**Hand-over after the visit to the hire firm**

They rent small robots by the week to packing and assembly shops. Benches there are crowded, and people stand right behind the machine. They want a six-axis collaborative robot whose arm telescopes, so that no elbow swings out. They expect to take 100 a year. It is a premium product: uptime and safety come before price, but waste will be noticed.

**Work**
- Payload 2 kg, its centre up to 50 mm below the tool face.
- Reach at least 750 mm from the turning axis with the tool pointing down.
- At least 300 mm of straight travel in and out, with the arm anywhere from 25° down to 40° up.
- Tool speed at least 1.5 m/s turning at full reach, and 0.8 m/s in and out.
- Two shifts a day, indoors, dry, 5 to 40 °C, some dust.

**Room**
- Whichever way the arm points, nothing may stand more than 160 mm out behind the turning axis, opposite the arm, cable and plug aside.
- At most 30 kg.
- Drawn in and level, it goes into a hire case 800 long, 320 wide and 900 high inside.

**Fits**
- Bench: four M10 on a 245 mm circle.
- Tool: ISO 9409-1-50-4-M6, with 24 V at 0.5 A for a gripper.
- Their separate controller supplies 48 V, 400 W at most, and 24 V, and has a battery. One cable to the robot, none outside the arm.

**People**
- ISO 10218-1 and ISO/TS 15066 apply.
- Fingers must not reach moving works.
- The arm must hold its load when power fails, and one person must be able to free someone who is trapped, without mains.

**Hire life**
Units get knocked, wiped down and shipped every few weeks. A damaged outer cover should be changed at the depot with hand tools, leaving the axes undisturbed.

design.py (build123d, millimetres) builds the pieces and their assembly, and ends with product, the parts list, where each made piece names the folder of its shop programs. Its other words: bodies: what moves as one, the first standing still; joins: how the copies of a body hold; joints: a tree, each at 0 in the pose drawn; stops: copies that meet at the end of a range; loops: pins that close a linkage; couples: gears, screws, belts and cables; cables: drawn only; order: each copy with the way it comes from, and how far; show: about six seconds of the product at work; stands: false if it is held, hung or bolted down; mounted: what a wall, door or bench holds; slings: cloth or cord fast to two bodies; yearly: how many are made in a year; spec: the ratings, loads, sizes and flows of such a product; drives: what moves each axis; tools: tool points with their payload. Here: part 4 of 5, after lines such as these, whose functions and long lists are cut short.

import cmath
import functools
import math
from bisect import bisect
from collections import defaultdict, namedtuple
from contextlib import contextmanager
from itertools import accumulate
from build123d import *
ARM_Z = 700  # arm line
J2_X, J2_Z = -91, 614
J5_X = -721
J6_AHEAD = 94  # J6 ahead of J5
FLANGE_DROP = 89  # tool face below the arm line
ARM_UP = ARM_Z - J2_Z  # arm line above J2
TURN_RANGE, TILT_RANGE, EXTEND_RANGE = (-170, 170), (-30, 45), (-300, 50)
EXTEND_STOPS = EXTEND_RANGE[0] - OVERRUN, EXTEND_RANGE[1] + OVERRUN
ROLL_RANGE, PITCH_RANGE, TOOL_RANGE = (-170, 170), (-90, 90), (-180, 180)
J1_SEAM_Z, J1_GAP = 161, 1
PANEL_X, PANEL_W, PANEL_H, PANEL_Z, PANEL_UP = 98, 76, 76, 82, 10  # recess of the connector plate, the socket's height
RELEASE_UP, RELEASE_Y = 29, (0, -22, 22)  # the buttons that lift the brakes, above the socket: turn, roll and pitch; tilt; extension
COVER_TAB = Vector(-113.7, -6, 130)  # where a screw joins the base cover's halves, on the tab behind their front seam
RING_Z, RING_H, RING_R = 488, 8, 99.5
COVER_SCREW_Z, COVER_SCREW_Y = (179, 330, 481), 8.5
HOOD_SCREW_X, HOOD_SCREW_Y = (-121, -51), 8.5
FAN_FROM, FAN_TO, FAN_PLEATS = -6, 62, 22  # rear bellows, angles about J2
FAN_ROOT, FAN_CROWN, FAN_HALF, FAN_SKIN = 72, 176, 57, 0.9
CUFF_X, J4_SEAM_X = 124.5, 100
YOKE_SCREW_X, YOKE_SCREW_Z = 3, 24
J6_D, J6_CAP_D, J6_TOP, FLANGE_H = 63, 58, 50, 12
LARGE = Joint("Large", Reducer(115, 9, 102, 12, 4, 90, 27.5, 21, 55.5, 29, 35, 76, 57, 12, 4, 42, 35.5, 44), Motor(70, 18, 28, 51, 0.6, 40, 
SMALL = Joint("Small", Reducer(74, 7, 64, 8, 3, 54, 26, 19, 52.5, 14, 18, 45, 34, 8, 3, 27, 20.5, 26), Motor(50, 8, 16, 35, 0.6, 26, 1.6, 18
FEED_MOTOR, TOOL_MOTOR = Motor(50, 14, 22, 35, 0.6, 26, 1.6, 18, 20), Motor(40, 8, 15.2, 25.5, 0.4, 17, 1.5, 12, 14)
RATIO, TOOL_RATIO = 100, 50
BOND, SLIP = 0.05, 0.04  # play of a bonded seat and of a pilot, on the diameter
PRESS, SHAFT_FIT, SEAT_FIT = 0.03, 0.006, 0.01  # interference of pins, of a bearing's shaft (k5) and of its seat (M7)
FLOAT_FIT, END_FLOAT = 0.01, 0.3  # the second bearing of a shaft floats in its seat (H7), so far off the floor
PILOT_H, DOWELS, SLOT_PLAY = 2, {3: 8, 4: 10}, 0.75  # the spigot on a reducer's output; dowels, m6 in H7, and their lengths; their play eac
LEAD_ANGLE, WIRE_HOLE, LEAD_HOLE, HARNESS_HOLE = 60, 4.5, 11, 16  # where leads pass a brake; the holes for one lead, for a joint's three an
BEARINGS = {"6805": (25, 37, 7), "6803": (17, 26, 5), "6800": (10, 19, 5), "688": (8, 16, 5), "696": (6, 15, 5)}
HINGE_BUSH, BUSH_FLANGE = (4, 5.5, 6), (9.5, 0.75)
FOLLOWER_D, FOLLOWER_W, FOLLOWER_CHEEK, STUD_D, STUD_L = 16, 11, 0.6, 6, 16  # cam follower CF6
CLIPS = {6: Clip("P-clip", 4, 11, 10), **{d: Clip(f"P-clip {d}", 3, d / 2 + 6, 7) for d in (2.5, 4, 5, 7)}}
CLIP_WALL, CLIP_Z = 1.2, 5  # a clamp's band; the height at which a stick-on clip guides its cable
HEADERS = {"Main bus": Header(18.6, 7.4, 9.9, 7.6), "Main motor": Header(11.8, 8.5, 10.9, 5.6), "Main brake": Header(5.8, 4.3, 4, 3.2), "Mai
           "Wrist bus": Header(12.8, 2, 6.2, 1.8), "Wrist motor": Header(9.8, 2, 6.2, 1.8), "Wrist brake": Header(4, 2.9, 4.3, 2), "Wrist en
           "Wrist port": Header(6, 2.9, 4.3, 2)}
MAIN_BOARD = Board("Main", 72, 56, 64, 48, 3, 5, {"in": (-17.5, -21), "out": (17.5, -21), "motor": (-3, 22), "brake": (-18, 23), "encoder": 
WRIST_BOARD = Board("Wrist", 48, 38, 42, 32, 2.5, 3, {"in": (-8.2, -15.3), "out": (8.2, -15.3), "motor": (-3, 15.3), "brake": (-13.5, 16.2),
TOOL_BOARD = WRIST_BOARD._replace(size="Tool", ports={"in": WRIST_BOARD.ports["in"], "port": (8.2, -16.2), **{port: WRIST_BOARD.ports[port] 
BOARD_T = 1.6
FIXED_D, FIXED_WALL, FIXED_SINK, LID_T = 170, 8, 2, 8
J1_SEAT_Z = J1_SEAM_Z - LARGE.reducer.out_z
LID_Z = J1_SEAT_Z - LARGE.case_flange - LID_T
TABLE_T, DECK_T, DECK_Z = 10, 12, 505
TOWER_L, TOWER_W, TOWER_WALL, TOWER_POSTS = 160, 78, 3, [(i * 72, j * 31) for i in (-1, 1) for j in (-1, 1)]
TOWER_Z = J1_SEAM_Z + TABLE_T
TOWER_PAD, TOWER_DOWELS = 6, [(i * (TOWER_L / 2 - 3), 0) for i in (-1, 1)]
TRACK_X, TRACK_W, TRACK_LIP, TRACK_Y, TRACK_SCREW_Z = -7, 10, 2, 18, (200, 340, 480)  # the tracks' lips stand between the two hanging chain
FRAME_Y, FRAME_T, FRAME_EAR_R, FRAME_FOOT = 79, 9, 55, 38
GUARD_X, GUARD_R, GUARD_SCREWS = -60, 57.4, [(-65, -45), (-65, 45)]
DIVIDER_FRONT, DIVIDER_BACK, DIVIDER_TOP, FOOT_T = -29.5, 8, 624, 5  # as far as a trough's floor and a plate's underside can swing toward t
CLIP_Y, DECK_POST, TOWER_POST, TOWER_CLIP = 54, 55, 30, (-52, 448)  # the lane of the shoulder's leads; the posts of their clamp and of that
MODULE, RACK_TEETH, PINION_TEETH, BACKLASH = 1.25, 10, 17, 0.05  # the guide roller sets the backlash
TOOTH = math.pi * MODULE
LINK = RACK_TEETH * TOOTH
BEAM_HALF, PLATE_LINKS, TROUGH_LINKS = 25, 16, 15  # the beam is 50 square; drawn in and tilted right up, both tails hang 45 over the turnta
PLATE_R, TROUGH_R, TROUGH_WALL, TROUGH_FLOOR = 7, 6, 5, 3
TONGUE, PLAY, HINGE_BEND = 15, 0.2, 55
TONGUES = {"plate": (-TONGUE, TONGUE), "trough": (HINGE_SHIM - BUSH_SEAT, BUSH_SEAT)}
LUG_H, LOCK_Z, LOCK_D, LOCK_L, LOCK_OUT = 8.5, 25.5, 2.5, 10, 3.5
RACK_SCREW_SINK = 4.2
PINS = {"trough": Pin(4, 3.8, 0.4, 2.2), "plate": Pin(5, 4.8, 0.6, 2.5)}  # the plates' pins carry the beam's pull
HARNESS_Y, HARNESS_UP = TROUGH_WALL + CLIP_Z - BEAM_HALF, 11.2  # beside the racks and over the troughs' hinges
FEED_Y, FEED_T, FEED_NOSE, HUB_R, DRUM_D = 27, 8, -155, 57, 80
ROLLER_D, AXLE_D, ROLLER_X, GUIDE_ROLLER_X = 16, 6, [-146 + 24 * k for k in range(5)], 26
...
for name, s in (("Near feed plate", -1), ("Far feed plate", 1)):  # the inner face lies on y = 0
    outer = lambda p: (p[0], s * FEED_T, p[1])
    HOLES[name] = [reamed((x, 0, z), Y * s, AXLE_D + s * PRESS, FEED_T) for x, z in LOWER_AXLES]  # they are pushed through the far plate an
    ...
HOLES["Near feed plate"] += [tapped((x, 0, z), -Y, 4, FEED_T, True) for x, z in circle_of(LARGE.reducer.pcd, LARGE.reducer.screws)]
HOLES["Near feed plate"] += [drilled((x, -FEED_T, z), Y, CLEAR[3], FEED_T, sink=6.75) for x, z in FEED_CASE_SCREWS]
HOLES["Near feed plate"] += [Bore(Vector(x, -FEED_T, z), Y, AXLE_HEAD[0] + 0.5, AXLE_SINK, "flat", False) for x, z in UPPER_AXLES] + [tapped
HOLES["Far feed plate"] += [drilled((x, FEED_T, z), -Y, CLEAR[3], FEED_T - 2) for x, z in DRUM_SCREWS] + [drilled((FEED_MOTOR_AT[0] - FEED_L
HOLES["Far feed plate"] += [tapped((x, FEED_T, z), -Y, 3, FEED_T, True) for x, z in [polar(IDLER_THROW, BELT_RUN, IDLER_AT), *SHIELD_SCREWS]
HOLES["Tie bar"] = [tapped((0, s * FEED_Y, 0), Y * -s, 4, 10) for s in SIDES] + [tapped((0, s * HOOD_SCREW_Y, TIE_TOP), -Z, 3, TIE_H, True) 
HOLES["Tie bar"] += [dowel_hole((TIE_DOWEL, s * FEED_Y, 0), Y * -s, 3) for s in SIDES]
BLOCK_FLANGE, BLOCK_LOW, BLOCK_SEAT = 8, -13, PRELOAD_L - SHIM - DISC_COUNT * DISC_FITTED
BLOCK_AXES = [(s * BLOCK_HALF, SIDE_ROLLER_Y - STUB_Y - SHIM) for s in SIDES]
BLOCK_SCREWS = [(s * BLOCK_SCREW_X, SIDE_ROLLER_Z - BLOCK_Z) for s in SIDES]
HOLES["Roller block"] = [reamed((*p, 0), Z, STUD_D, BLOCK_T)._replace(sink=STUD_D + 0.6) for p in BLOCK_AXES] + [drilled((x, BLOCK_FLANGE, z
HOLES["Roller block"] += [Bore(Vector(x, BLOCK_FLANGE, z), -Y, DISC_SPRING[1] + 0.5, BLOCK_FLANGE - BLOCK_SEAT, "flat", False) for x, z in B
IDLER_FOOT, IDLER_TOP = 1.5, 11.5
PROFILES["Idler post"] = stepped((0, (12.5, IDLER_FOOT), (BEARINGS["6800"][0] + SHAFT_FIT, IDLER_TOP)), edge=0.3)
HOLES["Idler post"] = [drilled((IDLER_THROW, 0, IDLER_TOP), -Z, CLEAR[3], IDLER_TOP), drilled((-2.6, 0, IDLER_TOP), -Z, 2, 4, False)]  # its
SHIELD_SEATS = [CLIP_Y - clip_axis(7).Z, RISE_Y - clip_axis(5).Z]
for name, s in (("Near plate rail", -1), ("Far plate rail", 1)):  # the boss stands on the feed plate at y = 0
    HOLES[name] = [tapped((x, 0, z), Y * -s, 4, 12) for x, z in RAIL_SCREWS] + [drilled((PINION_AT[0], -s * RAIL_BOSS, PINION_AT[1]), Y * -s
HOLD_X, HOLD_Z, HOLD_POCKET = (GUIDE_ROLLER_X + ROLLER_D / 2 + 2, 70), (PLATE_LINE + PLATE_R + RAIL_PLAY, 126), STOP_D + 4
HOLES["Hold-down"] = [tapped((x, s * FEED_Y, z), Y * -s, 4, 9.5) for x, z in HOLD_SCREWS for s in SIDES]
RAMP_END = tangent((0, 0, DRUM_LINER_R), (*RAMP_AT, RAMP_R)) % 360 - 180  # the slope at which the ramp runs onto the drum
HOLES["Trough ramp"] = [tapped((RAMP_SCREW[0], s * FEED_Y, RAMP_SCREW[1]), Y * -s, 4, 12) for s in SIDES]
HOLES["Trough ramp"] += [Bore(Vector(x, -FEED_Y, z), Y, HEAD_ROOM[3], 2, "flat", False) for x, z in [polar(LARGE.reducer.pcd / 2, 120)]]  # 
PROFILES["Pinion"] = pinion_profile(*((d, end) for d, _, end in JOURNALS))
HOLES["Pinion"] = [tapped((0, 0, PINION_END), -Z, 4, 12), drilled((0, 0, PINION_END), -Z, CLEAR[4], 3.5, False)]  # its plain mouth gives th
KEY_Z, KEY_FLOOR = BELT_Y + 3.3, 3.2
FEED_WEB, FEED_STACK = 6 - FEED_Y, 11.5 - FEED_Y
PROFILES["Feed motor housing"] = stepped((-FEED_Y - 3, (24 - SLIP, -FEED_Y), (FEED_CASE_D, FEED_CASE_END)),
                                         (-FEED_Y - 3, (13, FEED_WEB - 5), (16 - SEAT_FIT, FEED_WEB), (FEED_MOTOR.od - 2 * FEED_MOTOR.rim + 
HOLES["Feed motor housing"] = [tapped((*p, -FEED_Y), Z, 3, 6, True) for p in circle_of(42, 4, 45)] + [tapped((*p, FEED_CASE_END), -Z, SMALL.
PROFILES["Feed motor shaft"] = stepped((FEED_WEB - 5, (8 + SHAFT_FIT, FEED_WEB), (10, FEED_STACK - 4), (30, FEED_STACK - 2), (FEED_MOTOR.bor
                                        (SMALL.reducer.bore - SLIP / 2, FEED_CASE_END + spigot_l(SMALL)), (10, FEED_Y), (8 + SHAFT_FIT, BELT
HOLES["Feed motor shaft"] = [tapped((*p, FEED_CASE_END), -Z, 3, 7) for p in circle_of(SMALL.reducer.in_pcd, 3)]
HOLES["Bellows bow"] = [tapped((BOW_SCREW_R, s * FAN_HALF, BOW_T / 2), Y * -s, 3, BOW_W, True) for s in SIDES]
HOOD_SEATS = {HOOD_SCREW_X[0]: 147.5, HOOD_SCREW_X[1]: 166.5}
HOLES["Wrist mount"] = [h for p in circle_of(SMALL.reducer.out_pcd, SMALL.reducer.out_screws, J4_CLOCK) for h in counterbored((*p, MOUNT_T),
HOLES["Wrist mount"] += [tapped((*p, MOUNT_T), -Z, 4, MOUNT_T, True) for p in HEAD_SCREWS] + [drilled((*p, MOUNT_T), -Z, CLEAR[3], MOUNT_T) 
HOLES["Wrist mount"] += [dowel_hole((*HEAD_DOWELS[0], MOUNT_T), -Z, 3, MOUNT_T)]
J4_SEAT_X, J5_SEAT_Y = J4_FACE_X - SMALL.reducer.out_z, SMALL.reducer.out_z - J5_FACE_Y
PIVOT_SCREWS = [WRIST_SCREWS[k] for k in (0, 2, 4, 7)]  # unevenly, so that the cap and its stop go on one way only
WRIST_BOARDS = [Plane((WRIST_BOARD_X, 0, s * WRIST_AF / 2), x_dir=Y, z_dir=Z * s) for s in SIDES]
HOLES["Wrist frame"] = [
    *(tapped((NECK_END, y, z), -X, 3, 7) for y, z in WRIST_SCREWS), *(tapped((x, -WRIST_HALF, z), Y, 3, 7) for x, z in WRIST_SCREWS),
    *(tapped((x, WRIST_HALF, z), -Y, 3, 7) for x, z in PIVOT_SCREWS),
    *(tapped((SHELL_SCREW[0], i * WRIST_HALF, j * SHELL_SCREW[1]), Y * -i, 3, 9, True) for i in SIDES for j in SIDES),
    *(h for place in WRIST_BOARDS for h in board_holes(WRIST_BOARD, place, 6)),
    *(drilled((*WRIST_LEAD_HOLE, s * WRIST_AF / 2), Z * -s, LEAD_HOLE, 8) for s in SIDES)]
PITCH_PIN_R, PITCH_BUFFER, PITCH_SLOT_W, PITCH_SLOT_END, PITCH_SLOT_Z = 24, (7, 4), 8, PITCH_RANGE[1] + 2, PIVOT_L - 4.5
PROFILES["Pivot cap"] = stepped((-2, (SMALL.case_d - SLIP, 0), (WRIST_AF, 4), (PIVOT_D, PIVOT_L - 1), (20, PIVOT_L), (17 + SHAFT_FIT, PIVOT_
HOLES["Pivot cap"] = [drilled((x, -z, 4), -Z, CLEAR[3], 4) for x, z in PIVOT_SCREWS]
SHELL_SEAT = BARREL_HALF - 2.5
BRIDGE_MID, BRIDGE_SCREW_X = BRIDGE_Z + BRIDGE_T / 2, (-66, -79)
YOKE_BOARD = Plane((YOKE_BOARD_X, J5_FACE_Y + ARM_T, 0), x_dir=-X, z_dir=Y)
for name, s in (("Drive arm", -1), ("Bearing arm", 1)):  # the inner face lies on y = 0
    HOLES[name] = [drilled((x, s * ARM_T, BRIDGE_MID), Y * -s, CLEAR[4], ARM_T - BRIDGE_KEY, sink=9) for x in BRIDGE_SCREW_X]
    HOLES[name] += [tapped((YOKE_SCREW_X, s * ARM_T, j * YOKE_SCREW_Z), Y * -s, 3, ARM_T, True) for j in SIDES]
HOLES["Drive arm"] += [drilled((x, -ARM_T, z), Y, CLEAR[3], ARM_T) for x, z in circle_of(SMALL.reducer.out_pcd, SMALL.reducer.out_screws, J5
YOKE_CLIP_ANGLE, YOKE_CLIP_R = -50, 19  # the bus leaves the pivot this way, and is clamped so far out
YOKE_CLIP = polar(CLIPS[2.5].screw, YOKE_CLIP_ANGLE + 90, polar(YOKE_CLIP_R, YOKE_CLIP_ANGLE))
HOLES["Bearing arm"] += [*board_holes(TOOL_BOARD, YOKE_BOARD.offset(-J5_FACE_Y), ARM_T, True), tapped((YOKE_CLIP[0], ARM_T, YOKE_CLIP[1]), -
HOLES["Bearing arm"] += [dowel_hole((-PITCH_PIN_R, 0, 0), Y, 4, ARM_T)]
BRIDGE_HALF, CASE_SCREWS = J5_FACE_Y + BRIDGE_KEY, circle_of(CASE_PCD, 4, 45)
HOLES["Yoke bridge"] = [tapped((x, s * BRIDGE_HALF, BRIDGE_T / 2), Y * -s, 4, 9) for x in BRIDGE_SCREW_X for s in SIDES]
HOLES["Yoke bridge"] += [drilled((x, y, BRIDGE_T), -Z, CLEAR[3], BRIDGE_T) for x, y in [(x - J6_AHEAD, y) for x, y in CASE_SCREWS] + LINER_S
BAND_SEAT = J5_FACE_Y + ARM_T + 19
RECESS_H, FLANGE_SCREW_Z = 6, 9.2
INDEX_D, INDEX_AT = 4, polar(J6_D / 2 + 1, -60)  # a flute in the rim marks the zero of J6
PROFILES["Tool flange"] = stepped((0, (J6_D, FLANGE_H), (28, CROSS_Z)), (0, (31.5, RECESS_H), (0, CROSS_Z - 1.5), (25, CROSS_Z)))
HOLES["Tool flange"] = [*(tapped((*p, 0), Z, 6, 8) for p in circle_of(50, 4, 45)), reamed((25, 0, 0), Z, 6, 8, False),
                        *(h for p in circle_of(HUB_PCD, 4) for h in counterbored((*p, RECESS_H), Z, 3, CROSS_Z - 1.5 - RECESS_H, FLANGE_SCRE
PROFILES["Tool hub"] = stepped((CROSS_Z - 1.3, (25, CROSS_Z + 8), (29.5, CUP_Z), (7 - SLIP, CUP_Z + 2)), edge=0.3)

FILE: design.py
HOLES["Tool hub"] = [tapped((*p, CROSS_Z - 1.3), Z, 3, 10.5) for p in circle_of(HUB_PCD, 4)] + [tapped((*p, CUP_Z), -Z, 2, 4.5) for p in circle_of(CUP_PCD, 6, 15)]
SKIRT_Z, CLAMP_GAP = FLANGE_H + 0.5, 0.15  # the seal ring bears on the bearing's outer ring, and stays so far off the case
PROFILES["J6 case"] = stepped((SKIRT_Z, (J6_D, CASE_TOP)), (SKIRT_Z, (57, CROSS_Z + CLAMP_GAP), (41, CROSS_Z + 8), (36, SPLINE_Z - 10), (31, SPLINE_Z), (40, SPLINE_Z + 3), (48, CASE_TOP)))
HOLES["J6 case"] = [*(tapped((*p, CROSS_Z + CLAMP_GAP), Z, 3, 7) for p in circle_of(SEAL_PCD, 6)), *(tapped((*p, SPLINE_Z), -Z, 2.5, 6) for p in circle_of(SPLINE_PCD, 6)),
                    *(tapped((*p, CASE_TOP), -Z, 3, 10) for p in CASE_SCREWS)]
PROFILES["Seal ring"] = stepped((SKIRT_Z, (57 - SLIP, CROSS_Z)), (SKIRT_Z, (35, CROSS_Z)))
HOLES["Seal ring"] = [drilled((*p, SKIRT_Z), Z, CLEAR[3], CROSS_Z - SKIRT_Z, sink=6.75) for p in circle_of(SEAL_PCD, 6)]
LOW_BEARING_Z, TOP_BEARING_Z, CAP_TOP, CAP_LEAD = 66, CARRIER_TOP - 2, CARRIER_TOP + 5, (0, 17.2)
PROFILES["J6 motor housing"] = stepped((LOW_BEARING_Z - 2, (30, CASE_TOP - 5), (48 - SLIP, CASE_TOP), (J6_D, CASE_TOP + 4), (48 - SLIP, CARRIER_TOP)),
                                       (LOW_BEARING_Z - 2, (12, LOW_BEARING_Z - END_FLOAT), (15 + FLOAT_FIT, CASE_TOP - 1), (TOOL_MOTOR.od - 2 * TOOL_MOTOR.rim + 1.6, TOOL_STACK_Z), (TOOL_MOTOR.od + BOND, CARRIER_TOP)))
HOLES["J6 motor housing"] = [*(drilled((*p, CASE_TOP + 4), -Z, CLEAR[3], 4) for p in CASE_SCREWS), *(tapped((*p, CARRIER_TOP), -Z, 2, 6) for p in circle_of(CAP_PCD, 4, 45))]
PROFILES["J6 motor cap"] = stepped((TOP_BEARING_Z, (TOOL_MOTOR.od, CARRIER_TOP), (48 - SLIP, CAP_TOP)), (TOP_BEARING_Z, (15 - SEAT_FIT, TOP_BEARING_Z + 5), (12, CAP_TOP)))
HOLES["J6 motor cap"] = [*(drilled((*p, CAP_TOP), -Z, CLEAR[2], 5) for p in circle_of(CAP_PCD, 4, 45)), *(tapped((*p, CAP_TOP), -Z, 2.5, 7, True) for p in circle_of(TOOL_ENCODER_PCD, 2)),
                         drilled((*CAP_LEAD, CAP_TOP), -Z, WIRE_HOLE, 7)]
PROFILES["J6 motor shaft"] = stepped((SPLINE_Z + 0.3, (5 - 0.02, SPLINE_Z + GENERATOR_H), (6 + SHAFT_FIT, LOW_BEARING_Z + 5), (8, TOOL_STACK_Z - 4), (20, TOOL_STACK_Z - 2),
                                      (TOOL_MOTOR.bore - 0.03, TOOL_STACK_Z + TOOL_MOTOR.stack + 2), (8, TOP_BEARING_Z), (6 + SHAFT_FIT, CAP_TOP - 0.5)), edge=0.3)


def make_tool_flange():
    with BuildPart() as flange:
        add(turned_piece("Tool flange"))
        add(rod(INDEX_D, (*INDEX_AT, 0), Z, FLANGE_H), mode=CUT)
    return flange.part


def make_tool_hub():
    return turned_piece("Tool hub")


def make_j6_case():
    return turned_piece("J6 case")


def make_seal_ring():
    return turned_piece("Seal ring")


def make_j6_motor_housing():
    return turned_piece("J6 motor housing")


def make_j6_motor_cap():
    return turned_piece("J6 motor cap")


def make_j6_motor_shaft():
    return turned_piece("J6 motor shaft")


# ================================================================ how the chains lie: points are x + jz from J2, as the shoulder sees them
def ray(r, angle):
    return complex(*polar(r, angle))


def hinges_over(first, count, guide, tilt):
    """The hinges of so many links that run level to a guide, lie on it and then hang plumb.
    guide: its arcs, each as centre, radius of the hinge line and the slope at which it ends."""
    hinges, slope, plumb = [first], 0, tilt - 90
    while len(hinges) <= count:
        p, slopes = hinges[-1], [plumb]
        if slope > plumb and (slope or p.real > guide[0][0].real):
            for centre, r, end in guide:
                r, far, aim = r + CHAIN_AIR * bool(slope), abs(centre - p), slope + math.degrees(cmath.phase((centre - p) / ray(1, slope)))
                touching = aim + math.degrees(math.asin(min(r / far, 1)))
                bridging = aim + math.degrees(math.acos(min((far**2 + 0.75 * LINK**2 - r**2) / (2 * far * LINK), 1)))  # the next link touches with its middle
                slopes += [max(touching, bridging)] * (touching > max(end, plumb))
            slope = min(max(slopes), 0)
        hinges.append(p + ray(LINK, slope))
    return hinges


def trough_hinges(tilt, extend):
    """Through the rollers, down the ramp and round the drum."""
    guide = [(complex(*RAMP_AT), RAMP_R + TROUGH_R, RAMP_END), (0, DRUM_LINER_R + TROUGH_R, -180)]
    return hinges_over(complex(HEAD_X + HEAD_TROUGH[0] - extend, TROUGH_LINE), TROUGH_LINKS, guide, tilt)


def plate_hinges(tilt, extend):
    """Past the pinion and over the rails."""
    return hinges_over(complex(HEAD_X + HEAD_PLATE[0] - extend, PLATE_LINE), PLATE_LINKS, [(complex(*BEND_AT), RAIL_R + PLATE_R, -180)], tilt)


CHAIN_AIR = 0.4
CHAINS = {"trough": trough_hinges, "plate": plate_hinges}


def link_slopes(hinges):
    return [-math.degrees(cmath.phase(b - a)) for a, b in zip(hinges, hinges[1:])]


@functools.cache
def chain_bends(tilt, extend):
    """How far each hinge is bent from straight."""
    slopes = {chain: [0, *link_slopes(hinges(tilt, extend))] for chain, hinges in CHAINS.items()}
    return {f"{chain} {k}": b - a for chain, s in slopes.items() for k, (a, b) in enumerate(zip(s, s[1:]), 1)}


# ================================================================ places, in the order of assembly; every screw and nut in metal gets medium threadlocker
PLACES, BODIES, JOINS, JOINTS, COUPLES, DRIVES = defaultdict(list), defaultdict(list, base=[]), [], [], [], []
STEPS = [[]]  # the order, and below it the groups that are being built aside
HOME, SHOULDER, WRIST = Location(), Pos(J2_X, 0, J2_Z), Pos(J5_X, 0, ARM_Z)
TOOL = WRIST * Pos(-J6_AHEAD, 0, -FLANGE_DROP)
SCREW_NORMS = {"cap": "ISO4762 M", "button": "ISO7380 M", "countersunk": "ISO10642 M", "set": "ISO4026 M", "tapping": "TAPPING "}
SCREWS, PLUGS = {}, {}


def spot(place, *p):
    return (place * Pos(*p)).position


def way_of(place, way=Z):
    return spot(place, way) - place.position


def copy_of(piece, place, body):
    PLACES[piece].append(place)
    BODIES[body].append(f"{piece}-{len(PLACES[piece])}")
    return BODIES[body][-1]


def bring(copies, way, travel):
    STEPS[-1].append({"put": copies, **({"from": list(way), "travel": travel} if STEPS[-1] else {})})


def put(piece, place, body, way=Z, travel=40, **joins):
    """One copy in a step of its own; joins names what it is pressed, glued or snapped to."""
    copy = copy_of(piece, place, body)
    bring([copy], way, travel)
    JOINS.extend([copy, other, kind] for kind, other in joins.items())
    return copy


def put_unit(parts, place, way, travel=40):
    """The parts of a bought unit, each as (piece, body), in one step."""
    copies = [copy_of(piece, place, body) for piece, body in parts]
    bring(copies, way, travel)
    return copies


@contextmanager
def group(name, way, travel):
    STEPS.append([])
    yield
    steps = STEPS.pop()
    STEPS[-1].append({"group": name, "steps": steps})
    bring([f"@{name}"], way, travel)


def screw(kind, m, length, place, spots, way, body, reach=2):
    """Screws whose heads bear at these spots of a place and look that way."""
    piece = f"{kind.capitalize()} screw {'M' * (kind != 'tapping')}{m}x{length}"
    SCREWS[piece] = kind, m, length
    bring([copy_of(piece, place * facing(p, way), body) for p in spots], way_of(place, way), length + reach)


def at_z(points, z):
    return [(*p, z) for p in points]


def at_y(points, y):
    return [(x, y, z) for x, z in points]


def hinge(name, on, moves, place, **more):
    JOINTS.append({"name": name, "type": "hinge", "on": on, "moves": moves, "at": list(place.position), "axis": list(way_of(place)), **more})


def put_bearing(name, place, way, inner, outer):
    """inner and outer: the body of each ring."""
    return put_unit([(f"Bearing {name} inner ring", inner), (f"Bearing {name} outer ring", outer)], place, way, 40)


def pressed(*pairs):
    JOINS.extend([a, b, "press"] for a, b in pairs)


def put_dowels(d, place, spots, way, body, seat):
    """Each is pressed into its seat by half its length, at these spots of a place, and stands out that way."""
    for p in spots:
        put(f"Dowel {d}", place * facing(p, way) * Pos(0, 0, -DOWELS[d] / 2), body, way_of(place, way), DOWELS[d], press=seat)

def put_clamp(d, seat, body, post=0, length=8):
    """A cable clamp and its screw at that seat, or on a standoff over it."""
    if post:
        put(f"Standoff M3x{post}", seat, body, way_of(seat), 8)
    put(CLIPS[d].name, seat * Pos(0, 0, post), body, way_of(seat), 10)
    screw("button" if length == 8 else "cap", CLIPS[d].m, length, seat, [(0, 0, post + 2 * CLIP_WALL)], Z, body)


def put_board(name, board, plane, body):
    """The driver of that axis with its sockets and plugs."""
    place = plane.location
    bring([copy_of(f"Spacer M{board.m}", place * Pos(*p), body) for p in board_spots(board)], way_of(place), 10)
    face = place * Pos(0, 0, board.spacer)
    sockets = {port: header_of(board, port) for port in board.ports}
    with group(f"{name} driver", way_of(place), 20):
        laminate = put(f"{board.size} driver", face, body)
        for kind, at in sockets.values():
            put(f"{kind} socket", face * at, body, way_of(place), 6, solder=laminate)
    screw("cap", board.m, board.spacer + 5, face, at_z(board_spots(board), BOARD_T), Z, body)
    for port, (kind, at) in sockets.items():
        put(f"{kind} plug", face * at, body, way_of(face * at), HEADERS[kind].length)
        PLUGS[name, port] = body, face * at * Pos(0, 0, HEADERS[kind].length + HEADERS[kind].out)


def put_stator(size, place, body, housing):
    stack, windings = put_unit([(f"{size} stator", body), (f"{size} windings", body)], place, way_of(place), 70)
    JOINS.append([stack, housing, "glue"])
    return stack


def put_brake_and_encoder(joint, place, body, rotor, bus=0):
    """They hang below that place, on the shaft's spigot; three screws hold what stands still and three what turns. bus: the diameter of one that passes close by."""
    b, down, large = joint.brake, -way_of(place), joint is LARGE
    face = place * Pos(0, 0, -b.height - b.encoder)
    put_unit([(f"{joint.size} brake", body), (f"{joint.size} brake disc", rotor)], place, down, 70)
    put_unit([(f"{joint.size} encoder reader", body), (f"{joint.size} encoder ring", rotor)], place * Pos(0, 0, -b.height), down, 70)
    screw(*(("cap", 3, 25) if large else ("button", 3, 20)), face, at_z(circle_of(joint.reducer.in_pcd, 3), 0), -Z, rotor)
    if bus:
        guard, tongue = put("Encoder guard", face, body, down, 10), face * Rot(0, 0, TONGUE_ANGLE) * facing((TIE_R, 0, -TONGUE_TOP), X, -Y)
        STEPS[-1].append({"put": [tie := copy_of(f"Cable tie {bus}", tongue, body)], "in_place": "tied"})
        JOINS.append([tie, guard, "tie"])
    screw("cap", b.m, 22 if large else 20, face, at_z(circle_of(b.pcd, 3), -GUARD_FLANGE * bool(bus)), -Z, body)


def put_drive(name, joint, place, body, output, housing, rating, bus=0):
    """Motor, reducer, brake and encoder of one axis, built on the bench; body carries the housing."""
    size, unit, up, rotor = joint.size, joint.reducer, way_of(place), f"{name} rotor"
    stack = place * Pos(0, 0, stack_z(joint))
    with group(f"{name} drive", up, 130):
        stator = put_stator(size, stack, body, put(housing, place, body))
        with group(rotor, up, 90):  # the reducer carries the rotor, and its pilot leads that into the stator
            magnets = put(f"{size} rotor", stack, rotor, -up, 50, glue=put(f"{size} rotor shaft", place, rotor))
            _, flange, shaft = put_unit([(f"{size} reducer housing", body), (f"{size} reducer output", output), (f"{size} reducer input", rotor)], place, up)
            screw("cap", 3, 35 if joint is LARGE else 18, place, at_z(shaft_screws(joint), brake_z(joint) + SHAFT_SEAT), -Z, rotor, spigot_l(joint))
        put_dowels(unit.out_m, place, [(*output_dowel(unit), unit.out_z)], Z, output, flange)
        put_brake_and_encoder(joint, place * Pos(0, 0, brake_z(joint)), body, rotor, bus)
    hinge(rotor, body, rotor, place)
    rated(name, [stator, magnets], *rating)
    return shaft, flange


def rated(name, by, rated, peak, speed, brake=True):
    DRIVES.append({"joint": name, "by": by, "rated": rated, "peak": peak, "speed": speed, "brake": brake})


def geared(name, between, ratio):
    COUPLES.append({"follows": f"{name} rotor", "drive": name, "ratio": ratio, "between": list(between), "unit": True})


def flange_screws(joint, place, length, body):
    unit = joint.reducer
    screw("cap", unit.m, length, place, at_z(circle_of(unit.pcd, unit.screws), unit.flange), Z, body)


def output_screws(joint, place, grip, length, body, reach=2):
    unit = joint.reducer
    screw("cap", unit.out_m, length, place, at_z(circle_of(unit.out_pcd, unit.out_screws), unit.out_z + grip), Z, body, reach)


J1, J2 = Pos(0, 0, J1_SEAT_Z) * Rot(0, 0, J1_CLOCK), SHOULDER * facing((0, J2_SEAT_Y, 0), -Y)
J4, J5 = WRIST * facing((J4_SEAT_X, 0, 0), X) * Rot(0, 0, J4_CLOCK), WRIST * facing((0, J5_SEAT_Y, 0), -Y) * Rot(0, 0, J5_CLOCK)
PANEL = facing((PANEL_X, 0, PANEL_Z), X)
RELEASES = {name: PANEL * Pos(y, RELEASE_UP, PANEL_T) for name, y in zip(("release", "tilt release", "extend release"), RELEASE_Y)}
FEED_AXIS, PINION_AXIS = (SHOULDER * facing((x, 0, z), Y) for x, z in (FEED_MOTOR_AT, PINION_AT))
FEED_BRAKE = FEED_AXIS * Pos(0, 0, FEED_CASE_END) * Rot(180, 0, 0) * Rot(0, 0, 180 - LEAD_ANGLE)
LINKS = {chain: [SHOULDER * Pos(p.real, 0, p.imag) * Rot(0, a, 0) for p, a in zip(hinges(0, 0), link_slopes(hinges(0, 0)))] for chain, hinges in CHAINS.items()}
HEAD = SHOULDER * Pos(HEAD_X, 0, ARM_UP)
DECK_CLIP, HEAD_CLAMP = facing((DECK_CLIP_X, CLIP_Y + CLIPS[7].screw, DECK_Z + DECK_T), Z, -X), HEAD * facing((*HEAD_CLIP, HEAD_ROOF), -Z, X)
YOKE_CLAMP = WRIST * facing((YOKE_CLIP[0], J5_FACE_Y + ARM_T, YOKE_CLIP[1]), Y, *at_y([polar(1, YOKE_CLIP_ANGLE)], 0))
TURNED_ROUND, HARNESS_CLIP_Z = [HOME, Rot(0, 0, 180)], (ARM_BUSH[1] - 40, ARM_BUSH[1] - 18)


def build_base():
    put("Base plate", HOME, "base")
    put_clamp(6, Pos(*BUS_CLIP, FIXED_Z), "base")
    put("Earth terminal", Pos(*EARTH_AT, FIXED_Z), "base")
    screw("button", 4, 6, HOME, at_z([EARTH_AT], FIXED_Z + 0.75), Z, "base")
    put("Fixed frame", HOME, "base")
    screw("cap", 4, 16, HOME, at_z(FIXED_SPOTS, BASE_SCREW_Z), -Z, "base")
    put("Frame lid", Pos(0, 0, LID_Z), "base")
    screw("cap", 4, 16, HOME, at_z(FIXED_SPOTS, LID_Z + LID_T), Z, "base")
    geared("turn", put_drive("turn", LARGE, J1, "base", "column", "Large motor housing", (67, 110, 130)), -RATIO)
    flange_screws(LARGE, J1, 20, "base")
    for s, side in zip(SIDES, ("Near", "Far")):
        with group(f"{side.lower()} base cover", Y * s, 150):
            cover = put(f"{side} base cover", HOME, "base")
            for p in PANEL_SCREWS:
                if p[0] * s > 0:
                    put("Insert M3", PANEL * Pos(*p), "base", X, 8, press=cover)
            if s > 0:
                put("Insert M3", facing(COVER_TAB, -X), "base", -X, 8, press=cover)
    screw("button", 3, 8, HOME, [COVER_TAB - X * 2], -X, "base")
    screw("tapping", 2.9, 19, HOME, at_z(BASE_COVER_SPOTS, BASE_SCREW_Z + 3), -Z, "base")
    with group("panel", X, 45):
        put("Connector plate", PANEL, "base")
        for name, place in RELEASES.items():
            put_unit([("Release switch", "base"), ("Release button", name)], place, X)
            put("Release switch nut", place * Pos(0, 0, RELEASE_PANEL - PANEL_T), "base", -X, 35)
            JOINTS.append({"name": name, "type": "slide", "on": "base", "moves": name, "at": list(place.position), "axis": list(-X), "range": [0, RELEASE_TRAVEL]})
    screw("button", 3, 8, PANEL, at_z(PANEL_SCREWS, PANEL_T), Z, "base")
    put("Socket", PANEL * Pos(0, 0, PANEL_T), "base", X)
    screw("cap", 3, 6, PANEL, at_z(SOCKET_SCREWS, PANEL_T + SOCKET_FLANGE), Z, "base")
    put("Plug", PANEL * Pos(0, 0, PANEL_T), "base", X)


def build_column():
    with group("tower", Z, 120):
        tower = put("Turning frame", HOME, "column")
        for x, z in (J1_BUSH, ARM_BUSH):
            put(f"Cable bush {HARNESS_HOLE}", facing((x, TOWER_W / 2, z), Y), "column", Y, 10, press=tower)
        for z, way in ((TOWER_Z, -Z), (DECK_Z, Z)):
            put_dowels(3, HOME, at_z(TOWER_DOWELS, z), way, "column", tower)
        table = put("Turntable", Pos(0, 0, J1_SEAM_Z), "column", -Z)
        screw("cap", 6, 20, HOME, at_z(TOWER_POSTS, J1_SEAM_Z), -Z, "column")
        put("J1 cable tube", J1, "column", Z, 460, glue=table)
    output_screws(LARGE, J1, TABLE_T - 5, 10, "column", DECK_Z - J1_SEAM_Z)
    for side, turn in ((1, HOME), (-1, Rot(180, 0, 0))):
        put("Trough track", Pos(TRACK_X, 0, TRACK_MID) * turn, "column", Z, 340)
        screw("cap", 3, 12, HOME, [(TRACK_X, side * TOWER_W / 2, z) for z in TRACK_SCREW_Z], Y * side, "column")
    for z in HARNESS_CLIP_Z:
        put("Cable clip", facing((ARM_BUSH[0] + 2, TOWER_W / 2 - TOWER_WALL, z), -Y, Z), "column", -Y, 20, glue=tower)
    put("Cable tie", facing((J1_BUSH[0], TOWER_W / 2 + 1, J1_BUSH[1]), Y), "column", Y, 8)  # it carries J1's cables, which twist below it
    put_clamp(4, facing(TOWER_CLIP_SCREW, Y, -Z), "column", TOWER_POST)
    for name, plane in zip(("turn", "tilt", "extend"), COLUMN_BOARDS):
        put_board(name, MAIN_BOARD, plane, "column")
    with group("deck", Z, 180):
        put("Deck", Pos(0, 0, DECK_Z), "column")
        put("Chain guard", HOME, "column")
        screw("tapping", 2.9, 19, HOME, at_z(GUARD_SCREWS, DECK_Z), -Z, "column")
    screw("cap", 6, 16, HOME, at_z(TOWER_POSTS, DECK_Z + DECK_T - 6), Z, "column")
    put("Chain divider", HOME, "column")
    screw("cap", 3, 12, HOME, at_z(DIVIDER_SCREWS, DECK_Z + DECK_T + FOOT_T), Z, "column")
    put_clamp(7, DECK_CLIP, "column", DECK_POST)


def put_link(chain, k, before):
    """One link with what it carries, pinned to the one before it."""
    place, body = LINKS[chain][k], f"{chain} {k + 1}"
    with group(body, way_of(place, X), 30):
        link = put(f"{chain.capitalize()} link", place, body)
        if chain == "trough":
            for y in LOCK_Y:
                put("Lock pin", place * facing((-LOCK_OUT, y, LOCK_Z), X), body, way_of(place, -X), 12, press=link)
            for s, y in zip(SIDES, TONGUES[chain]):
                put("Hinge bush", place * facing((0, y, 0), Y * s), body, Y * s, 12, press=link)
            put("Hinge shim", place * facing((0, TONGUES[chain][0] - BUSH_FLANGE[1], 0), -Y), body, -Y, 12)
            if k and not k % 2:
                put("Cable clip", place * facing((LINK / 2 - 2, HARNESS_Y - CLIP_Z, HARNESS_UP), Y), body, Y, 12, glue=link)
        else:
            for s in SIDES:
                put("Needle bearing HK0509", place * facing((0, s * (TONGUE - 0.4), 0), Y * -s), body, Y * s, 12, press=link)
            put("Rack", place, body, way_of(place, -Z), 12, glue=link)
            if k != STOP_LINK:
                screw("cap", 4, 8, place, [(LINK / 2, 0, PLATE_R - RACK_SCREW_SINK)], Z, body, 8)
    seat = (LINKS[chain][k - 1] * Pos(LINK, 0, 0) if k else place) * facing((0, -BEAM_HALF, 0), Y)
    put(f"Circlip {PINS[chain].d}", seat * Pos(0, 0, RING_AT + 0.05), before, Y, 8, snap=put(f"{chain.capitalize()} hinge pin", seat, before, -Y, 52))
    bend = chain_bends(0, 0)[body]
    hinge(body, before, body, place * facing((0, 0, 0), Y), range=[-bend, HINGE_BEND - bend], limp=True)  # in the beam the catches hold it straight
    return body


def thread_beam():
    """Both chains are pinned on the bench and pushed, tails first, through the feed unit, which parts them. Then the stop lug shuts them in."""
    with group("beam", -X, 700):
        head = put("Head block", HEAD, "arm")
        put_dowels(3, HEAD, [(0, *p) for p in HEAD_DOWELS], -X, "arm", head)
        for s in SIDES:
            put("Buffer", HEAD * Pos(HEAD_EAR, s * (HEAD_HALF - HEAD_BUFFER[0] / 2), 0), "arm", Y * s, 10, glue=head)
        put_clamp(4, HEAD_CLAMP, "arm", HEAD_POST)
        before = dict.fromkeys(CHAINS, "arm")
        for k in range(PLATE_LINKS):  # in the beam, each trough locks the plate before it
            for chain in CHAINS if k < TROUGH_LINKS else ["plate"]:
                before[chain] = put_link(chain, k, before[chain])
    STEPS[-1][-1] = {"put": ["@beam"], "in_place": "threaded"}
    seat, body = LINKS["plate"][STOP_LINK] * Pos(LINK / 2, 0, PLATE_R), f"plate {STOP_LINK + 1}"
    put("Stop lug", seat, body, way_of(seat), 12)
    screw("cap", 4, 16, seat, [(0, 0, STOP_SEAT)], Z, body, 8)


def build_feed_motor():
    stack = FEED_AXIS * Pos(0, 0, FEED_STACK)
    with group("feed motor", Y, 90):
        housing = put("Feed motor housing", FEED_AXIS, "shoulder")
        inner, outer = put_bearing("688", FEED_AXIS * Pos(0, 0, FEED_WEB - 5), Y, "extend rotor", "shoulder")
        stator = put_stator("Feed", stack, "shoulder", housing)
        with group("extend rotor", Y, 50):
            shaft = put("Feed motor shaft", FEED_AXIS, "extend rotor")
            magnets = put("Feed rotor", stack, "extend rotor", Y, 70, glue=shaft)
        put_brake_and_encoder(SMALL, FEED_BRAKE, "shoulder", "extend rotor")
    screw("countersunk", 3, 14, SHOULDER, at_y(FEED_CASE_SCREWS, -STUB_Y), -Y, "shoulder")
    pressed((inner, shaft), (outer, housing))
    hinge("extend rotor", "shoulder", "extend rotor", FEED_AXIS)
    rated("extend", [stator, magnets], 160, 250, 900)


def put_rollers(plate):
    """Each rolls in between the plates, the rearmost first, and takes its axle."""
    for k, (x, z) in enumerate(LOWER_AXLES[::-1] + UPPER_AXLES[::-1], 1):
        axis, body = SHOULDER * facing((x, 0, z), Y), f"roller {k}"
        centre = axis * Pos(AXLE_THROW * (z > ARM_UP), 0, 0)
        with group(body, *((X, 100) if x > 0 else (-X, x - FEED_NOSE + ROLLER_D))):
            roller = put("Roller", centre * Pos(0, 0, -ROLLER_L / 2), body)
            for s in SIDES:
                put("Needle bearing HK0608", centre * facing((0, 0, s * (ROLLER_L / 2 - 0.5)), Z * -s), body, Y * s, 12, press=roller)
        if z > ARM_UP:
            put("Eccentric axle", axis * Pos(0, 0, AXLE_SINK - STUB_Y), "shoulder", -Y, 2 * STUB_Y)
        else:
            put("Roller axle", axis * Pos(0, 0, -STUB_Y), "shoulder", Y, 2 * STUB_Y + 2, press=plate)
        hinge(body, "shoulder", body, centre)
    proud = AXLE_SINK - AXLE_HEAD[1] - STUB_Y
    bring([copy_of("End washer", SHOULDER * facing(p, -Y), "shoulder") for p in at_y(AXLE_CLAMPS, proud)], -Y, 10)
    screw("button", 4, 8, SHOULDER, at_y(AXLE_CLAMPS, proud - 1), -Y, "shoulder")


def put_side_rollers():
    """The far bar is screwed down on shims; the near one slides on two shoulder screws, under their springs."""
    for side, turn, name in zip((1, -1), TURNED_ROUND, ("far", "near")):
        place = SHOULDER * Pos(BLOCK_X, 0, BLOCK_Z) * turn * Pos(0, STUB_Y + SHIM, 0)
        seats = [place * facing((x, 0, z), Y) for x, z in BLOCK_SCREWS]
        if side > 0:
            bring([copy_of("Shim ring", seat * Pos(0, 0, -SHIM), "shoulder") for seat in seats], Y, 10)
        with group(f"{name} side rollers", Y * side, 20):
            put("Roller block", place, "shoulder")
            for k, p in enumerate(BLOCK_AXES, 1):
                axis, body = place * Pos(*p), f"{name} side roller {k}"
                put_unit([("Follower stud", "shoulder"), ("Follower ring", body)], axis, -Z)
                put(f"Nut M{STUD_D}", axis * Pos(0, 0, BLOCK_T), "shoulder", Z, 10)
                hinge(body, "shoulder", body, axis)
        if side > 0:
            screw("cap", 4, 10, place, at_y(BLOCK_SCREWS, BLOCK_SEAT), Y, "shoulder")
        else:
            for k in range(DISC_COUNT):
                lying = Pos(0, 0, BLOCK_SEAT + k * DISC_FITTED) * (HOME if k % 2 else facing((0, 0, DISC_FITTED), -Z))
                bring([copy_of("Disc spring", seat * lying, "shoulder") for seat in seats], -Y, 10)
            bring([copy_of("Shoulder screw", seat * Pos(0, 0, -SHIM), "shoulder") for seat in seats], -Y, 20)


def pinion_place():
    """Turned so that a tooth stands in a gap of the racks."""
    gaps_ahead = (PINION_AT[0] - HEAD_X - HEAD_PLATE[0]) / TOOTH
    return PINION_AXIS * Rot(0, 0, -90 - gaps_ahead % 1 * 360 / PINION_TEETH)


def build_feed_unit():
    """The frame is closed, dowelled and screwed tight with pinion and rails in it, before a roller or a link goes in."""
    near = put("Near feed plate", SHOULDER * Pos(0, -FEED_Y, 0), "shoulder")
    geared("tilt", put_drive("tilt", LARGE, J2, "shoulder", "column", "Drum", (67, 110, 90)), -RATIO)
    flange_screws(LARGE, J2, 40, "shoulder")
    put("Trough ramp", SHOULDER, "shoulder", Y, 60)
    gear = pinion_place()
    inner, outer = put_bearing("6800", PINION_AXIS * Pos(0, 0, -FEED_Y - 5), Y, "pinion", "shoulder")
    put("Near plate rail", SHOULDER * Pos(0, -FEED_Y, 0), "shoulder", Y)
    screw("countersunk", 4, 16, SHOULDER, at_y(RAIL_SCREWS, -STUB_Y), -Y, "shoulder")
    pinion = put("Pinion", gear, "pinion", Y)
    build_feed_motor()
    with group("front tie bar", Y, 60):
        bar = put("Tie bar", SHOULDER * Pos(*at_y(TIES, 0)[0]), "shoulder")
        for s in SIDES:
            put_dowels(3, SHOULDER, at_y([FRAME_DOWEL], s * FEED_Y), Y * s, "shoulder", bar)
    bring([copy_of("Tie bar", SHOULDER * Pos(*p), "shoulder") for p in at_y(TIES[1:], 0)], Y, 60)
    screw("countersunk", 4, 16, SHOULDER, at_y(FRAME_SCREWS, -STUB_Y), -Y, "shoulder")
    with group("far side", Y, 45):
        far = put("Far feed plate", SHOULDER * Pos(0, FEED_Y, 0), "shoulder")
        put("Far plate rail", SHOULDER * Pos(0, FEED_Y, 0), "shoulder", -Y)
        screw("countersunk", 4, 16, SHOULDER, at_y(RAIL_SCREWS, STUB_Y), Y, "shoulder")
    screw("countersunk", 4, 16, SHOULDER, at_y(FRAME_SCREWS, STUB_Y), Y, "shoulder")
    rings = [put_bearing(name, axis * Pos(0, 0, FEED_Y), Y, body, "shoulder")[0] for name, axis, body in (("6800", PINION_AXIS, "pinion"), ("688", FEED_AXIS, "extend rotor"))]
    pressed((outer, near), (inner, pinion), (rings[0], pinion), (rings[1], "Feed motor shaft-1"))
    side = SHOULDER * facing((0, STUB_Y, 0), Y)
    put(f"Cable bush {LEAD_HOLE}", side * Pos(STUB_LEAD_HOLE), "shoulder", Y, 10, press=put("Drum stub", side, "shoulder", Y))
    put(f"Cable bush {LEAD_HOLE}", FEED_AXIS * Pos(-FEED_LEAD_R, 0, STUB_Y), "shoulder", Y, 10, press=far)
    screw("cap", 3, 16, SHOULDER, at_y(DRUM_SCREWS, STUB_Y + 4), Y, "shoulder")
    put_rollers(near)
    with group("hold-down", X, 60):
        put("Stop buffer", SHOULDER * Pos(STOP_X - BUFFER_L, 0, HOLD_Z[0] + 1 + STOP_BUFFER[1] / 2), "shoulder", X, 20, glue=put("Hold-down", SHOULDER, "shoulder"))
    for s in SIDES:
        screw("countersunk", 4, 16, SHOULDER, at_y(HOLD_SCREWS, s * STUB_Y), Y * s, "shoulder")
    thread_beam()
    put_side_rollers()
    put_belt_drive(gear)
    put("Belt shield", SHOULDER, "shoulder", Y)
    for d, (x, z), y, length in zip((7, 5), SHIELD_SCREWS, SHIELD_SEATS, (22, 16)):
        put_clamp(d, SHOULDER * facing((x, y, z), Y, Z), "shoulder", length=length)
    hinge("pinion", "shoulder", "pinion", PINION_AXIS)
    COUPLES.insert(-1, {"follows": "pinion", "drive": "extend", "ratio": -360 / (PINION_TEETH * TOOTH), "between": [pinion, f"Rack-{MESH_LINK + 1}"]})


def put_belt_drive(gear):
    motor, post = FEED_AXIS * Pos(0, 0, BELT_Y), SHOULDER * facing((IDLER_AT[0], STUB_Y, IDLER_AT[1]), Y) * Rot(0, 0, -BELT_RUN)
    put("Small key", motor * facing((-SMALL_KEY_FLOOR, 0, BELT_W / 2), -X, Z), "extend rotor", -X, 6)
    small = put("Small pulley", motor, "extend rotor", Y)
    screw("set", 3, 3, motor, [(PULLEY_FLAT + 3, 0, BELT_W / 2)], X, "extend rotor", 5)
    put("Pinion spacer", gear * Pos(0, 0, FEED_Y + 5), "pinion", Y)
    put("Key", gear * facing((KEY_FLOOR, 0, KEY_Z), X, Z), "pinion", way_of(gear, X), 6)
    with group("belt", Y, 30):
        large = put("Large pulley", gear * Pos(0, 0, BELT_Y), "pinion")
        belt = put("Belt", SHOULDER * Pos(0, BELT_Y, 0), "shoulder", -Y, 15)
    put("End washer", gear * Pos(0, 0, BELT_Y - 1 + PULLEY_WEB), "pinion", Y)
    screw("button", 4, 12, gear, [(0, 0, BELT_Y + PULLEY_WEB)], Z, "pinion")
    with group("idler", Y, 30):
        eccentric = put("Idler post", post, "shoulder")
        for k in range(2):
            pressed((put_bearing("6800", post * Pos(0, 0, IDLER_FOOT + k * BEARINGS["6800"][2]), Y, "shoulder", f"idler {k + 1}")[0], eccentric))
            hinge(f"idler {k + 1}", "shoulder", f"idler {k + 1}", post)
    screw("cap", 3, 16, post, [(IDLER_THROW, 0, IDLER_TOP)], Z, "shoulder")
    COUPLES.append({"follows": "extend rotor", "drive": "pinion", "between": [small, large], "belt": belt})


def build_tool_drive():
    with group("tool drive", -Z, 60):
        case = put("J6 case", TOOL, "yoke")
        put_unit([("Crossed roller inner ring", "tool"), ("Crossed roller outer ring", "yoke")], TOOL * Pos(0, 0, CROSS_Z), -Z)
        with group("tool seal", -Z, 20):
            put("Shaft seal", TOOL * Pos(0, 0, SKIRT_Z + 0.2), "yoke", -Z, 10, press=put("Seal ring", TOOL, "yoke"))
        screw("countersunk", 3, 10, TOOL, at_z(circle_of(SEAL_PCD, 6), SKIRT_Z), -Z, "yoke")
        put("Tool hub", TOOL, "tool", Z, 70)
        put("Tool flange", TOOL, "tool", -Z)
        screw("cap", 3, 16, TOOL, at_z(circle_of(HUB_PCD, 4), FLANGE_SCREW_Z), -Z, "tool")
        gear = TOOL * Pos(0, 0, SPLINE_Z)
        cup = put("Flexspline", gear * Rot(0, 0, 15), "tool", Z, 60)
        screw("cap", 2, 6, TOOL, at_z(circle_of(CUP_PCD, 6, 15), CUP_Z + CUP_BOSS), Z, "tool")
        put("Circular spline", gear, "yoke")
        screw("cap", 2.5, 10, gear, at_z(circle_of(SPLINE_PCD, 6), 5), Z, "yoke")
        with group("tool motor", Z, 40):
            housing, stack = put("J6 motor housing", TOOL, "yoke"), TOOL * Pos(0, 0, TOOL_STACK_Z)
            low = put_bearing("696", TOOL * Pos(0, 0, LOW_BEARING_Z), Z, "tool turn rotor", "yoke")
            stator = put_stator("Tool", stack, "yoke", housing)
            with group("tool turn rotor", Z, 70):
                shaft = put("J6 motor shaft", TOOL, "tool turn rotor")
                magnets = put("Tool rotor", stack, "tool turn rotor", Z, 40, glue=shaft)
            with group("tool motor cap", Z, 40):  # the bearing is pressed into the cap first, then by its inner ring onto the shaft
                cap = put("J6 motor cap", TOOL, "yoke")
                top = put_bearing("696", TOOL * Pos(0, 0, TOP_BEARING_Z), -Z, "tool turn rotor", "yoke")
            pressed((low[0], shaft), (top[0], shaft), (top[1], cap))
            put(f"Cable bush {WIRE_HOLE}", TOOL * Pos(*CAP_LEAD, CAP_TOP), "yoke", Z, 10, press=cap)
            screw("cap", 2, 10, TOOL, at_z(circle_of(CAP_PCD, 4, 45), CAP_TOP), Z, "yoke")
            put("Encoder magnet", TOOL * Pos(0, 0, CAP_TOP - 0.5), "tool turn rotor", glue=shaft)
            put("Tool encoder", TOOL * Pos(0, 0, CAP_TOP), "yoke")
            screw("cap", 2.5, 12, TOOL, at_z(circle_of(TOOL_ENCODER_PCD, 2), CAP_TOP + TOOL_ENCODER_H), Z, "yoke")
            generator = put("Wave generator", gear, "tool turn rotor", -Z)
            for hole in GENERATOR_HOLES:
                screw("set", 2, 4, gear, [hole.at - hole.way * 0.24], -hole.way, "tool turn rotor")
    screw("cap", 3, 25, TOOL, at_z(CASE_SCREWS, CASE_TOP + 4 + BRIDGE_T), Z, "yoke")
    hinge("tool turn rotor", "yoke", "tool turn rotor", TOOL)
    rated("tool turn", [stator, magnets], 3.5, 4.4, 300, brake=False)
    geared("tool turn", (generator, cup), -TOOL_RATIO)

def build_wrist():
    put("Wrist frame", WRIST, "wrist")
    for name, place, output, ratio, bus in (("pitch", J5, "yoke", RATIO, TIED[0]), ("roll", J4, "arm", -RATIO, TIED[1])):
        geared(name, put_drive(name, SMALL, place, "wrist", output, "Small motor housing", (7.8, 16, 180), bus), ratio)
        flange_screws(SMALL, place, 16, "wrist")
    cap = put("Pivot cap", WRIST * facing((0, WRIST_HALF, 0), Y), "wrist", Y)
    screw("cap", 3, 10, WRIST, at_y(PIVOT_SCREWS, WRIST_HALF + 4), Y, "wrist")
    for name, plane in zip(("roll", "pitch"), WRIST_BOARDS):
        put_board(name, WRIST_BOARD, Plane(WRIST * plane.location), "wrist")
    for s, turn in zip((1, -1), (HOME, Rot(180, 0, 0))):
        put("Wrist shell", WRIST * turn, "wrist", Z * s, 60)
    for s in SIDES:
        screw("button", 3, 20, WRIST, [(SHELL_SCREW[0], s * SHELL_SEAT, j * SHELL_SCREW[1]) for j in SIDES], Y * s, "wrist")
    put("Drive arm", WRIST * Pos(0, -J5_FACE_Y, 0), "yoke", -Y)
    output_screws(SMALL, J5, ARM_T, 10, "yoke")
    put("Yoke bridge", WRIST * Pos(0, 0, BRIDGE_Z), "yoke", -X)
    with group("bearing side", Y, 20):
        arm = put("Bearing arm", WRIST * Pos(0, J5_FACE_Y, 0), "yoke")
        inner, outer = put_bearing("6803", WRIST * facing((0, J5_FACE_Y, 0), Y), -Y, "wrist", "yoke")
        pin = put("Dowel 4", WRIST * facing((-PITCH_PIN_R, J5_FACE_Y + ARM_T, 0), -Y), "yoke", -Y, 12, press=arm)
        put("Stop sleeve", WRIST * facing((-PITCH_PIN_R, J5_FACE_Y, 0), -Y), "yoke", -Y, 8, press=pin)
    pressed((inner, cap), (outer, arm))
    for s in SIDES:
        screw("countersunk", 4, 12, WRIST, [(x, s * (J5_FACE_Y + ARM_T), BRIDGE_MID) for x in BRIDGE_SCREW_X], Y * s, "yoke")
    build_tool_drive()
    put_board("tool turn", TOOL_BOARD, Plane(WRIST * YOKE_BOARD.location), "yoke")
    put_clamp(2.5, YOKE_CLAMP, "yoke")
    put("Yoke band", WRIST, "yoke", -X, 190)
    for s in SIDES:
        screw("button", 3, 25, WRIST, [(YOKE_SCREW_X, s * BAND_SEAT, j * YOKE_SCREW_Z) for j in SIDES], Y * s, "yoke")
    put("Upper yoke liner", WRIST, "yoke", Z, 60)
    with group("lower liner", -Z, 100):
        put("Lower yoke liner", WRIST, "yoke")
        put("Tool socket", WRIST * Pos(*TOOL_SOCKET_AT, TOOL_SOCKET_Z), "yoke", -Z, 20)
        put("Tool socket nut", WRIST * Pos(*TOOL_SOCKET_AT, TOOL_SOCKET_Z + TOOL_SOCKET_WALL), "yoke", Z, 15)
    screw("tapping", 2.9, 25, WRIST, at_z(LINER_SCREWS, BRIDGE_Z - 3), -Z, "yoke")
    face = WRIST * facing((J4_FACE_X, 0, 0), X)
    put("Collar", WRIST, "arm", X)
    put("Arm bellows", WRIST * Pos(CUFF_X, 0, 0), "arm", X, 10)
    mount = put("Wrist mount", face, "arm", X, 350)
    output_screws(SMALL, J4, MOUNT_T - 4, 8, "arm")
    screw("tapping", 2.9, 19, face, at_z(CUFF_SCREWS, MOUNT_T), Z, "arm")
    put("J4 cable tube", J4, "arm", X, 100, glue=mount)


def put_side_frame(name, side):
    frame = put(name, SHOULDER * Pos(0, side * FRAME_Y, 0), "column")
    put_dowels(4, HOME, [(x, y, DECK_Z + DECK_T) for x, y in FOOT_DOWELS if side * y > 0], -Z, "column", frame)
    return frame


def build_arm():
    build_feed_unit()
    with group("drive frame", -Y, 30):
        put_side_frame("Drive frame", -1)
    output_screws(LARGE, J2, FRAME_T - 4, 10, "column")
    with group("bearing frame", Y, 30):
        frame = put_side_frame("Bearing frame", 1)
        inner, outer = put_bearing("6805", SHOULDER * facing((0, FRAME_Y, 0), Y), -Y, "shoulder", "column")
    pressed((inner, "Drum stub-1"), (outer, frame))


def finish_arm():
    """The wrist comes last; its bellows is folded forward while the head block's screws go in."""
    screw("cap", 5, 20, HOME, at_z(FOOT_SCREWS, DECK_Z), -Z, "column")
    put("Chain guide", HOME, "column", X)
    screw("cap", 3, 12, HOME, at_z(GUIDE_SCREWS, DECK_Z + DECK_T + FOOT_T), Z, "column")
    with group("wrist", -X, 350):
        build_wrist()
    screw("cap", 4, 16, HEAD, [(HEAD_FLANGE, *p) for p in HEAD_SCREWS], X, "arm", HEAD_EAR)


def close_shoulder():
    """With saddles and liners off, rear bellows and hood come off the standing robot, and with them off belt and rollers can be reached."""
    with group("fan", Vector(*at_y([polar(1, (FAN_FROM + FAN_TO) / 2)], 0)[0]), 120):
        fan = put("Rear bellows", SHOULDER, "shoulder")
        for upper, body in ((True, "shoulder"), (False, "column")):
            put("Bellows bow", SHOULDER * bow_place(upper).location, body, bow_place(upper).z_dir, 10, glue=fan)
    for s in SIDES:
        put("Bow spacer", SHOULDER * facing(LOWER_BOW_SCREW + Y * s * FAN_HALF, Y * s), "column", Z, 40)
        screw("cap", 3, 35, SHOULDER, [LOWER_BOW_SCREW + Y * s * (FRAME_Y + FRAME_T)], Y * s, "column")
    for s, side in zip(SIDES, ("Near", "Far")):
        put(f"{side} hood", SHOULDER, "shoulder", Y * s, 110)
        screw("button", 3, 8, SHOULDER, [UPPER_BOW_SCREW + Y * s * (FAN_HALF + 2.5)], Y * s, "shoulder")
    for x, length in zip(HOOD_SCREW_X, (12, 30)):
        screw("button", 3, length, SHOULDER, [(x, s * HOOD_SCREW_Y, HOOD_SEATS[x]) for s in SIDES], Z, "shoulder")


def shell_screws(turn, fixings):
    for f in fixings:
        screw("countersunk", 3, f.length, turn, [f.at + f.way * f.head], f.way, "column")


def close_column():
    """Each shell is screwed on through its own strip first, and through the other's once that is there."""
    for turn in TURNED_ROUND:
        for f in SHELL_FIXINGS:
            put(f"Standoff M3x{f.pad - f.start}", turn * facing(f.at + f.way * f.start, f.way, Z), "column", way_of(turn, f.way), 8)
    for s, turn in zip((1, -1), TURNED_ROUND):
        with group(f"shell {'far' if s > 0 else 'near'}", Y * s, 135):
            shell = put("Column shell", turn, "column")
            put("Seam strip", turn, "column", X * -s, 30, glue=shell)
            put("Trim ring", turn * Pos(0, 0, RING_Z), "column", glue=shell)
        shell_screws(turn, [f for f in SHELL_FIXINGS if f.way != -X])
    for turn in TURNED_ROUND:
        shell_screws(turn, [f for f in SHELL_FIXINGS if f.way == -X])
    for s, side in zip(SIDES, ("Near", "Far")):
        put(f"{side} liner", HOME, "column", Y * s, 110)
        screw("button", 3, 8, SHOULDER, at_y(LUG_SCREWS, s * (FRAME_Y + FRAME_T + LINER_WALL)), Y * s, "column")
        put(f"{side} saddle", HOME, "column", Y * s, 120)
        screw("button", 3, 16, HOME, [spot(seat, 0, 0, SADDLE_LUG_H) for seat in saddle_seats(s)], SADDLE_UP, "column")
        screw("button", 3, 20, HOME, [(SADDLE_SEAT, s * COVER_SCREW_Y, DECK_Z + DECK_T / 2)], X, "column")


hinge("turn", "base", "column", J1, range=TURN_RANGE)
IN_BEAM = {f"{chain} {k}": 0 for chain, hinges in CHAINS.items() for k, slope in enumerate(link_slopes(hinges(0, 0)), 1) if abs(slope) < 1e-6}
RUN_OUT = {**IN_BEAM, **{f"plate {k}": -chain_bends(0, 0)[f"plate {k}"] for k in range(1, STOP_LINK + 2)}}
hinge("tilt", "column", "shoulder", SHOULDER * facing((0, 0, 0), Y), range=TILT_RANGE, after=IN_BEAM)
JOINTS.append({"name": "extend", "type": "slide", "on": "shoulder", "moves": "arm", "at": list(HEAD.position), "axis": list(-X), "range": EXTEND_STOPS, "after": RUN_OUT})
hinge("roll", "arm", "wrist", WRIST * facing((0, 0, 0), -X), range=ROLL_RANGE)
hinge("pitch", "wrist", "yoke", WRIST * facing((0, 0, 0), Y), range=PITCH_RANGE)
hinge("tool turn", "yoke", "tool", TOOL, range=TOOL_RANGE)
build_base()
build_column()
with group("arm", Z, 260):
    build_arm()
finish_arm()
close_shoulder()
close_column()


# ================================================================ parts list
WHITE, DARK, GREEN, BRIGHT = "#f1f1e8 paint", "#3c3e40 paint", "#8cc63f paint", "anodised aluminium"
AL, STRONG_AL, EXTRUDED, ACETAL = "aluminium 6061-T6", "aluminium 7075-T6", "aluminium 6063-T6", "acetal (POM)"
MADE = [  # material, finish, pieces
    ("ABS", WHITE, "Column shell"),
    ("PA12", WHITE, "Near saddle", "Far saddle", "Yoke band"),
    ("PA12", DARK, "Near base cover", "Far base cover", "Near liner", "Far liner", "Chain guard", "Near hood", "Far hood", "Collar", "Wrist shell", "Upper yoke liner", "Lower yoke liner"),
    ("PA12", GREEN, "Trim ring"),
    ("PA12", "grey plastic", "Chain divider", "Chain guide", "Belt shield", "Encoder guard", "Seam strip"),
    ("rubber CR", "#3c3e40 rubber", "Rear bellows"),
    ("silicone", "#3c3e40 rubber", "Arm bellows"),
    (AL, DARK, "Base plate", "J6 case", "Connector plate"),
    (AL, BRIGHT, "Fixed frame", "Frame lid", "Large motor housing", "Small motor housing", "J1 cable tube", "J4 cable tube", "Turntable", "Deck",
     "Drum", "Drum stub", "Near feed plate", "Far feed plate", "Tie bar", "Feed motor housing", "Bellows bow", "Wrist mount", "Wrist frame", "Pivot cap",
     "Drive arm", "Bearing arm", "Yoke bridge", "Tool flange", "Seal ring", "J6 motor housing", "J6 motor cap"),
    (AL, "black anodised aluminium", "Drive frame", "Bearing frame"),
    (STRONG_AL, BRIGHT, "Large rotor shaft", "Small rotor shaft", "Head block", "Plate link", "Trough link", "Roller block", "Tool hub"),
    (EXTRUDED, BRIGHT, "Turning frame", "Trough track"),
    (ACETAL, "white plastic", "Near plate rail", "Far plate rail", "Trough ramp"),
    ("phenolic laminate", "brown plastic", "Hold-down"),
    ("alloy steel 42CrMo4", "blackened steel", "Rack", "Pinion", "Roller"),
    ("bearing steel 100Cr6", "bright steel", "Plate hinge pin", "Trough hinge pin", "Eccentric axle"),
    ("stainless steel 303", "stainless steel", "Feed motor shaft", "J6 motor shaft", "Stop lug", "Idler post"),
    ("FR4", "green", "Main driver", "Wrist driver", "Tool driver")]
PIECES = {name: {"folder": name.lower().replace(" ", "_").replace("-", "_"), "material": material, "finish": finish} for material, finish, *names in MADE for name in names}
for name, holes in HOLES.items():
    if threads_of(holes):
        PIECES[name]["threads"] = threads_of(holes)


def bought(name, material, *parts):
    """A bought unit; each of its parts is (piece, finish, grams) and, if it has any, its tapped holes."""
    for piece, finish, grams, *holes in parts:
        PIECES[piece] = {"bought": name, "material": material, "finish": finish, "grams": grams, **({"threads": threads_of(holes)} if holes else {})}


for joint, name, grams in ((LARGE, "25, 100 to 1, 67 N m, bore 29", (1428, 420, 200)), (SMALL, "14, 100 to 1, 7.8 N m, bore 14", (483, 142, 74))):
    bought(f"strain wave reducer, hollow unit {name}, output with centring spigot and pin hole", "alloy steel", (f"{joint.size} reducer housing", "grey steel", grams[0]),
           (f"{joint.size} reducer output", "bright steel", grams[1], *output_holes(joint.reducer)), (f"{joint.size} reducer input", "bright steel", grams[2], *input_holes(joint)))
for size, name, grams in (("Large", "70 x 18, 1.25 N m at 8.2 A", (161, 113, 112)), ("Small", "50 x 8, 0.25 N m at 3.4 A", (40, 45, 32)),
                          ("Feed", "50 x 14, 0.42 N m at 4.4 A", (69, 45, 49)), ("Tool", "40 x 8, 0.1 N m at 2.7 A", (30, 31, 22))):
    for part, material, finish, g in zip(("stator", "windings", "rotor"), ("laminated silicon steel", "copper, potted", "steel ring with neodymium magnets"), ("steel", "copper", "nickel"), grams):
        bought(f"frameless servo motor {name}, 48 V", material, (f"{size} {part}", finish, g))
